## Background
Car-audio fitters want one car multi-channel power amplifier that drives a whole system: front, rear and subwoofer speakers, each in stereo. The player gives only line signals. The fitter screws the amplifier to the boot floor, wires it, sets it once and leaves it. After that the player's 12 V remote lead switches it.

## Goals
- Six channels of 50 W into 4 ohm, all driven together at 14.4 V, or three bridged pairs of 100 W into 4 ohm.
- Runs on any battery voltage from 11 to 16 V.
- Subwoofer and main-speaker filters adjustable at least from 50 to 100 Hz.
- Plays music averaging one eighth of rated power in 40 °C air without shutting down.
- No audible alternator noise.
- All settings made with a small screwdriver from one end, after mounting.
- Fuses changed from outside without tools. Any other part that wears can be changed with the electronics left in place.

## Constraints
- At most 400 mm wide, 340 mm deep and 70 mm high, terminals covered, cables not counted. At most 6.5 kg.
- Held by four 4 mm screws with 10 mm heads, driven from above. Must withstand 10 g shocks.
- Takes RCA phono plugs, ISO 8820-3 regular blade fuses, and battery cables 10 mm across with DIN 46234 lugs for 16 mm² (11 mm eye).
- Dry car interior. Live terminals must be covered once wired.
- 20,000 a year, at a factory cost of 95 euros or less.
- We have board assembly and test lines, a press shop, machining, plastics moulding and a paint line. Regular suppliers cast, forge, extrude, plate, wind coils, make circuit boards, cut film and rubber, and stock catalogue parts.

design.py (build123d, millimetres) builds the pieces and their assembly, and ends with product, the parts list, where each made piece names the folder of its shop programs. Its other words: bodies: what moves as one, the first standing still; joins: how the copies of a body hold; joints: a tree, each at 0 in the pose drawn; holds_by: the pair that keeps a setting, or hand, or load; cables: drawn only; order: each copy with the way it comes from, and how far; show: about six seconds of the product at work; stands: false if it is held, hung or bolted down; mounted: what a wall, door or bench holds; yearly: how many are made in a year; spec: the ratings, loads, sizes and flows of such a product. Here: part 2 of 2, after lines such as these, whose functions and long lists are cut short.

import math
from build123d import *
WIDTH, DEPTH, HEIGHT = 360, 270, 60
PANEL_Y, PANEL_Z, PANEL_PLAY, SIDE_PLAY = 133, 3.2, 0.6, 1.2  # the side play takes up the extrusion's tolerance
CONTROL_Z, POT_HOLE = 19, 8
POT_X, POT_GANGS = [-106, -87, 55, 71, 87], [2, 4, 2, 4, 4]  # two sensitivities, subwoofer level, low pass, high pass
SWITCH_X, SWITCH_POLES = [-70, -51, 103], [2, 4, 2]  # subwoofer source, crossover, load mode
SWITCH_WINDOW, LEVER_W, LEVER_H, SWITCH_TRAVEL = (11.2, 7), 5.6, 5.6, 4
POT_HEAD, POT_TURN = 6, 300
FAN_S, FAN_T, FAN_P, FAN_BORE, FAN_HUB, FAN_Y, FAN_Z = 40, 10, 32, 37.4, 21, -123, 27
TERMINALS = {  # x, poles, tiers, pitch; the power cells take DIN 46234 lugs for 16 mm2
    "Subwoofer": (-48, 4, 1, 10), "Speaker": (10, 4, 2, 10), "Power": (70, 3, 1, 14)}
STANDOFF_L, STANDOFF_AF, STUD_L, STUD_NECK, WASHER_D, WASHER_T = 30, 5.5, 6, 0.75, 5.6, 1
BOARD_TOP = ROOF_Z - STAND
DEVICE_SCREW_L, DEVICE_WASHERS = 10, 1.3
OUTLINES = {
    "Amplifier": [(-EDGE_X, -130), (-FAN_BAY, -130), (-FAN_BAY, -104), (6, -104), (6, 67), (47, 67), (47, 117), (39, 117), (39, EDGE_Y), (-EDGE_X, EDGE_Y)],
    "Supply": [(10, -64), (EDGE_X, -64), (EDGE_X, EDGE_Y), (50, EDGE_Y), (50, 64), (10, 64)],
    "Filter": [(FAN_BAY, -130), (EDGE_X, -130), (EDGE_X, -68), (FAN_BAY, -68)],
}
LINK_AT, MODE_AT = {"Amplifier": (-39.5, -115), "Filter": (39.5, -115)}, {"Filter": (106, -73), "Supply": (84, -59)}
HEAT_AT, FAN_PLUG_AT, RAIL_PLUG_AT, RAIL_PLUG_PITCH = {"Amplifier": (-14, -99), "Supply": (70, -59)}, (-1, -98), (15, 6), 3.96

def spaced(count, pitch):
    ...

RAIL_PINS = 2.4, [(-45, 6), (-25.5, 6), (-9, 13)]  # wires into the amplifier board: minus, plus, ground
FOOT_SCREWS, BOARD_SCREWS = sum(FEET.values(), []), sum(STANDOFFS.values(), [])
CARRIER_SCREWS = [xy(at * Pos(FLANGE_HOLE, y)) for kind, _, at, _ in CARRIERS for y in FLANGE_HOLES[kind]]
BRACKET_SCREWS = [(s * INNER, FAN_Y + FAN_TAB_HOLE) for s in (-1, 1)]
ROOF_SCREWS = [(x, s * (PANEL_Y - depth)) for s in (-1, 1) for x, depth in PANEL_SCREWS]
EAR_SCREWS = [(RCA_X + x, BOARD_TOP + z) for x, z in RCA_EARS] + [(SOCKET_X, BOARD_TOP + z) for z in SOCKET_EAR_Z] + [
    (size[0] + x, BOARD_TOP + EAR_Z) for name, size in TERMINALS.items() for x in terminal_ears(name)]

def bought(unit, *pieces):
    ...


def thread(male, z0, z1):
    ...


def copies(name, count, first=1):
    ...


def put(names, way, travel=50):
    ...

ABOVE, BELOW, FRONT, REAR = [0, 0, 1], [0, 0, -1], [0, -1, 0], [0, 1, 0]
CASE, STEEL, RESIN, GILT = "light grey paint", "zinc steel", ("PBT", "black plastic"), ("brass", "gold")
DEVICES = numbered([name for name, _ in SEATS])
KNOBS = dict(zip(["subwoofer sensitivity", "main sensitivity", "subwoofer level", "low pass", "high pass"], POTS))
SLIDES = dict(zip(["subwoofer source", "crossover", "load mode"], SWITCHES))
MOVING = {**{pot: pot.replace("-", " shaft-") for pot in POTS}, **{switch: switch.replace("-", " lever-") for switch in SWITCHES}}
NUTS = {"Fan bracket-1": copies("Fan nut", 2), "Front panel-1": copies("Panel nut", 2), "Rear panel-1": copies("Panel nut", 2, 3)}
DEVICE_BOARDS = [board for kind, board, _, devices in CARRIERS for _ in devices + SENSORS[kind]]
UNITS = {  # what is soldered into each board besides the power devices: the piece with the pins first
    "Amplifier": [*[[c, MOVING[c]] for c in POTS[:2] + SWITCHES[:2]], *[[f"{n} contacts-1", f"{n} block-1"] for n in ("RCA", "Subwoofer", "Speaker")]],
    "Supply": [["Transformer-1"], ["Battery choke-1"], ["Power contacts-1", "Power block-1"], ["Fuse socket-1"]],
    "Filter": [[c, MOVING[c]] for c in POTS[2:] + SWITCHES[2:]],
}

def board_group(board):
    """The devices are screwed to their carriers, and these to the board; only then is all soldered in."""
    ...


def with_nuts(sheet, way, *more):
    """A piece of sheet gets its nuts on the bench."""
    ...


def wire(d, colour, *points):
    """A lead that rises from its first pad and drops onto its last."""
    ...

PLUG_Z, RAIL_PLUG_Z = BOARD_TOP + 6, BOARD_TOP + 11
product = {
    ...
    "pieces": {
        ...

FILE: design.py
        "Standoff": {"bought": "male-female hexagon standoff M3 x 30 + 6, 5.5 across flats, brass", "material": "brass", "finish": "brass", "grams": 6.7,
                     "threads": [thread(True, -STUD_NECK, -STUD_L), thread(False, STANDOFF_L, STANDOFF_L - STUD_L)]},
        **bought("spring lock washer M3, DIN 7980, square section, 3.1 x 5.6 x 1", ("Spring washer", 0.1, STEEL, STEEL)),

        "Device screw": {"bought": "pan head screw M3 x 10 with captive spring washer and plain washer, DIN 6900", "material": "steel", "finish": STEEL,
                         "grams": 1, "threads": [thread(True, 0, DEVICE_WASHERS - DEVICE_SCREW_L)]},
        # Against shaking, every other M3 screw is bought with a dry locking patch on its thread, DIN 267-28
        **{f"{name} screw": {"bought": f"ISO7045 M3x{length} with thread lock patch"} for name, length in (
            ("Carrier", 10), ("Bracket", 6), ("Foot", 6), ("Board", 6), ("Panel", 6), ("Fan", 14))},
        "Plate screw": {"bought": "ISO7380 M3x4 with thread lock patch"},
        "Terminal screw": {"bought": "TAPPING 2.9x9.5"},
        **{f"{name} nut": {"bought": "CLINCH M3"} for name in ("Fan", "Panel")},
    },
    "bodies": {"case": ["Chassis-1"], "rotor": ["Fan rotor-1"], **{name: [MOVING[c]] for name, c in {**KNOBS, **SLIDES}.items()}},
    "joins": [
        ["Grille-1", "Front panel-1", "weld"], ["Lamp lens-1", "Front panel-1", "glue"], ["Insulating sheet-1", "Bottom plate-1", "glue"],
        ["Flange insulator-1", "Rear panel-1", "glue"], *[[gasket, "Fan bracket-1", "glue"] for gasket in copies("Fan gasket", 2)],
        *[[nut, sheet, "press"] for sheet, nuts in NUTS.items() for nut in nuts],
        *[[device, f"{board} board-1", "solder"] for device, board in zip(DEVICES, DEVICE_BOARDS)],
        *[[unit[0], f"{board} board-1", "solder"] for board, units in UNITS.items() for unit in units],
        *[[toroid, "Supply board-1", "glue"] for toroid in ("Transformer-1", "Battery choke-1")],
        *[[fuse, "Fuse socket-1", "press"] for fuse in copies("Fuse", 2)],  # spring clips grip the blades
        *[[f"{name} cover-1", f"{name} block-1", "press"] for name in TERMINALS],
    ],
    "joints": [
        {"name": "fan", "type": "hinge", "on": "case", "moves": "rotor", "at": [0, FAN_Y, FAN_Z], "axis": FRONT},
        *[{"name": name, "type": "hinge", "on": "case", "moves": name, "at": [x, -PANEL_Y, CONTROL_Z], "axis": REAR,
           "range": [-POT_TURN / 2, POT_TURN / 2], "holds_by": [MOVING[pot], pot]} for (name, pot), x in zip(KNOBS.items(), POT_X)],
        *[{"name": name, "type": "slide", "on": "case", "moves": name, "at": [x, -PANEL_Y, CONTROL_Z], "axis": [1, 0, 0],
           "range": [-SWITCH_TRAVEL, 0], "holds_by": [MOVING[switch], switch]} for (name, switch), x in zip(SLIDES.items(), SWITCH_X)],
    ],
    "cables": [
        *[wire(3.2, colour, (RAIL_PLUG_AT[0], RAIL_PLUG_AT[1] + y, RAIL_PLUG_Z), (x, RAIL_PLUG_AT[1] + y, z), (*pad, BOARD_TOP)) for colour, y, pad, x, z in zip(
            ("blue", "red", "black"), spaced(3, 2 * RAIL_PLUG_PITCH), RAIL_PINS[1], (-22, -10, 3), (44, 38, 30))],
        wire(5, "grey", (*LINK_AT["Amplifier"], PLUG_Z), (-30, -103, 33), (0, -98, 34), (30, -103, 33), (*LINK_AT["Filter"], PLUG_Z)),
        *[wire(1.2, "white", (MODE_AT["Filter"][0] + x, MODE_AT["Filter"][1], PLUG_Z), (95 + x, -67, 24), (MODE_AT["Supply"][0] + x, MODE_AT["Supply"][1], PLUG_Z)) for x in (-1, 1)],
        *[wire(1.2, colour, (HEAT_AT["Amplifier"][0] + x, HEAT_AT["Amplifier"][1], PLUG_Z), (26 + x, -79 - x, 30), (HEAT_AT["Supply"][0] + x, HEAT_AT["Supply"][1], PLUG_Z))
          for colour, x in zip(("orange", "yellow", "black"), spaced(3, 2))],
        *[{"d": 1.2, "finish": f"{colour} plastic", "through": [
            ["case", (FAN_PLUG_AT[0] + 6, FAN_PLUG_AT[1] + y, BOARD_TOP + 2.5), [1, 0, 0]], ["case", (28 + y, -104, 17), [0, -1, 1]],
            ["case", (FAN_S / 2 + 0.6, FAN_Y + FAN_T - 3 - y, FAN_Z), [-1, 0, 0]]]} for colour, y in (("red", -1), ("black", 1))],
    ],
    "order": [
        {"put": ["Chassis-1"]},
        put(copies("Spring washer", len(BOARD_SCREWS)), BELOW), put(copies("Standoff", len(BOARD_SCREWS)), BELOW),
        # One board at a time: each takes the plugs of those before it, and is then lowered onto its standoffs
        *[step for board in OUTLINES for step in (board_group(board), put([f"@{board}"], BELOW))],
        put(copies("Carrier screw", len(CARRIER_SCREWS)), BELOW), put(copies("Board screw", len(BOARD_SCREWS)), BELOW),
        # The fan goes in after the boards, and comes out again without them
        with_nuts("Fan bracket-1", FRONT, put(["Fan frame-1", "Fan rotor-1"], REAR), put(copies("Fan screw", 2), REAR), put(copies("Fan gasket", 2), FRONT)),
        put(["@fan bracket-1"], FRONT), put(copies("Bracket screw", len(BRACKET_SCREWS)), BELOW),
        with_nuts("Rear panel-1", ABOVE, put(["Flange insulator-1"], ABOVE, 10)), put(["@rear panel-1"], REAR), put(copies("Terminal screw", len(EAR_SCREWS)), REAR),
        with_nuts("Front panel-1", ABOVE, put(["Grille-1"], REAR), put(["Lamp lens-1"], REAR)),
        put(["@front panel-1"], FRONT), put(copies("Panel screw", len(ROOF_SCREWS)), BELOW),
        # The trimmers under the boards are set before the bottom plate goes on
        {"group": "bottom", "steps": [{"put": ["Bottom plate-1"]}, put(["Insulating sheet-1"], ABOVE)]},
        put(["@bottom"], BELOW), put(copies("Plate screw", 4), BELOW),
        put(copies("Fuse", 2), REAR), put([f"{name} cover-1" for name in TERMINALS], REAR),
    ],
    "show": [
        {"move": {name: -SWITCH_TRAVEL for name in SLIDES}, "seconds": 1},
        {"light": True, "seconds": 0.5},
        {"move": {name: 120 for name in KNOBS}, "seconds": 1.2},
        {"move": {name: -90 for name in KNOBS}, "seconds": 1.3},
        {"move": {"fan": 1440}, "seconds": 2, "steady": True},
    ],
    "stands": False,
    "mounted": ["Chassis-1"],  # screwed to the car's floor through its feet
    "spec": {"size": [WIDTH, None, HEIGHT], "grams": 5700, "volts": 14.4, "watts": 560},
}
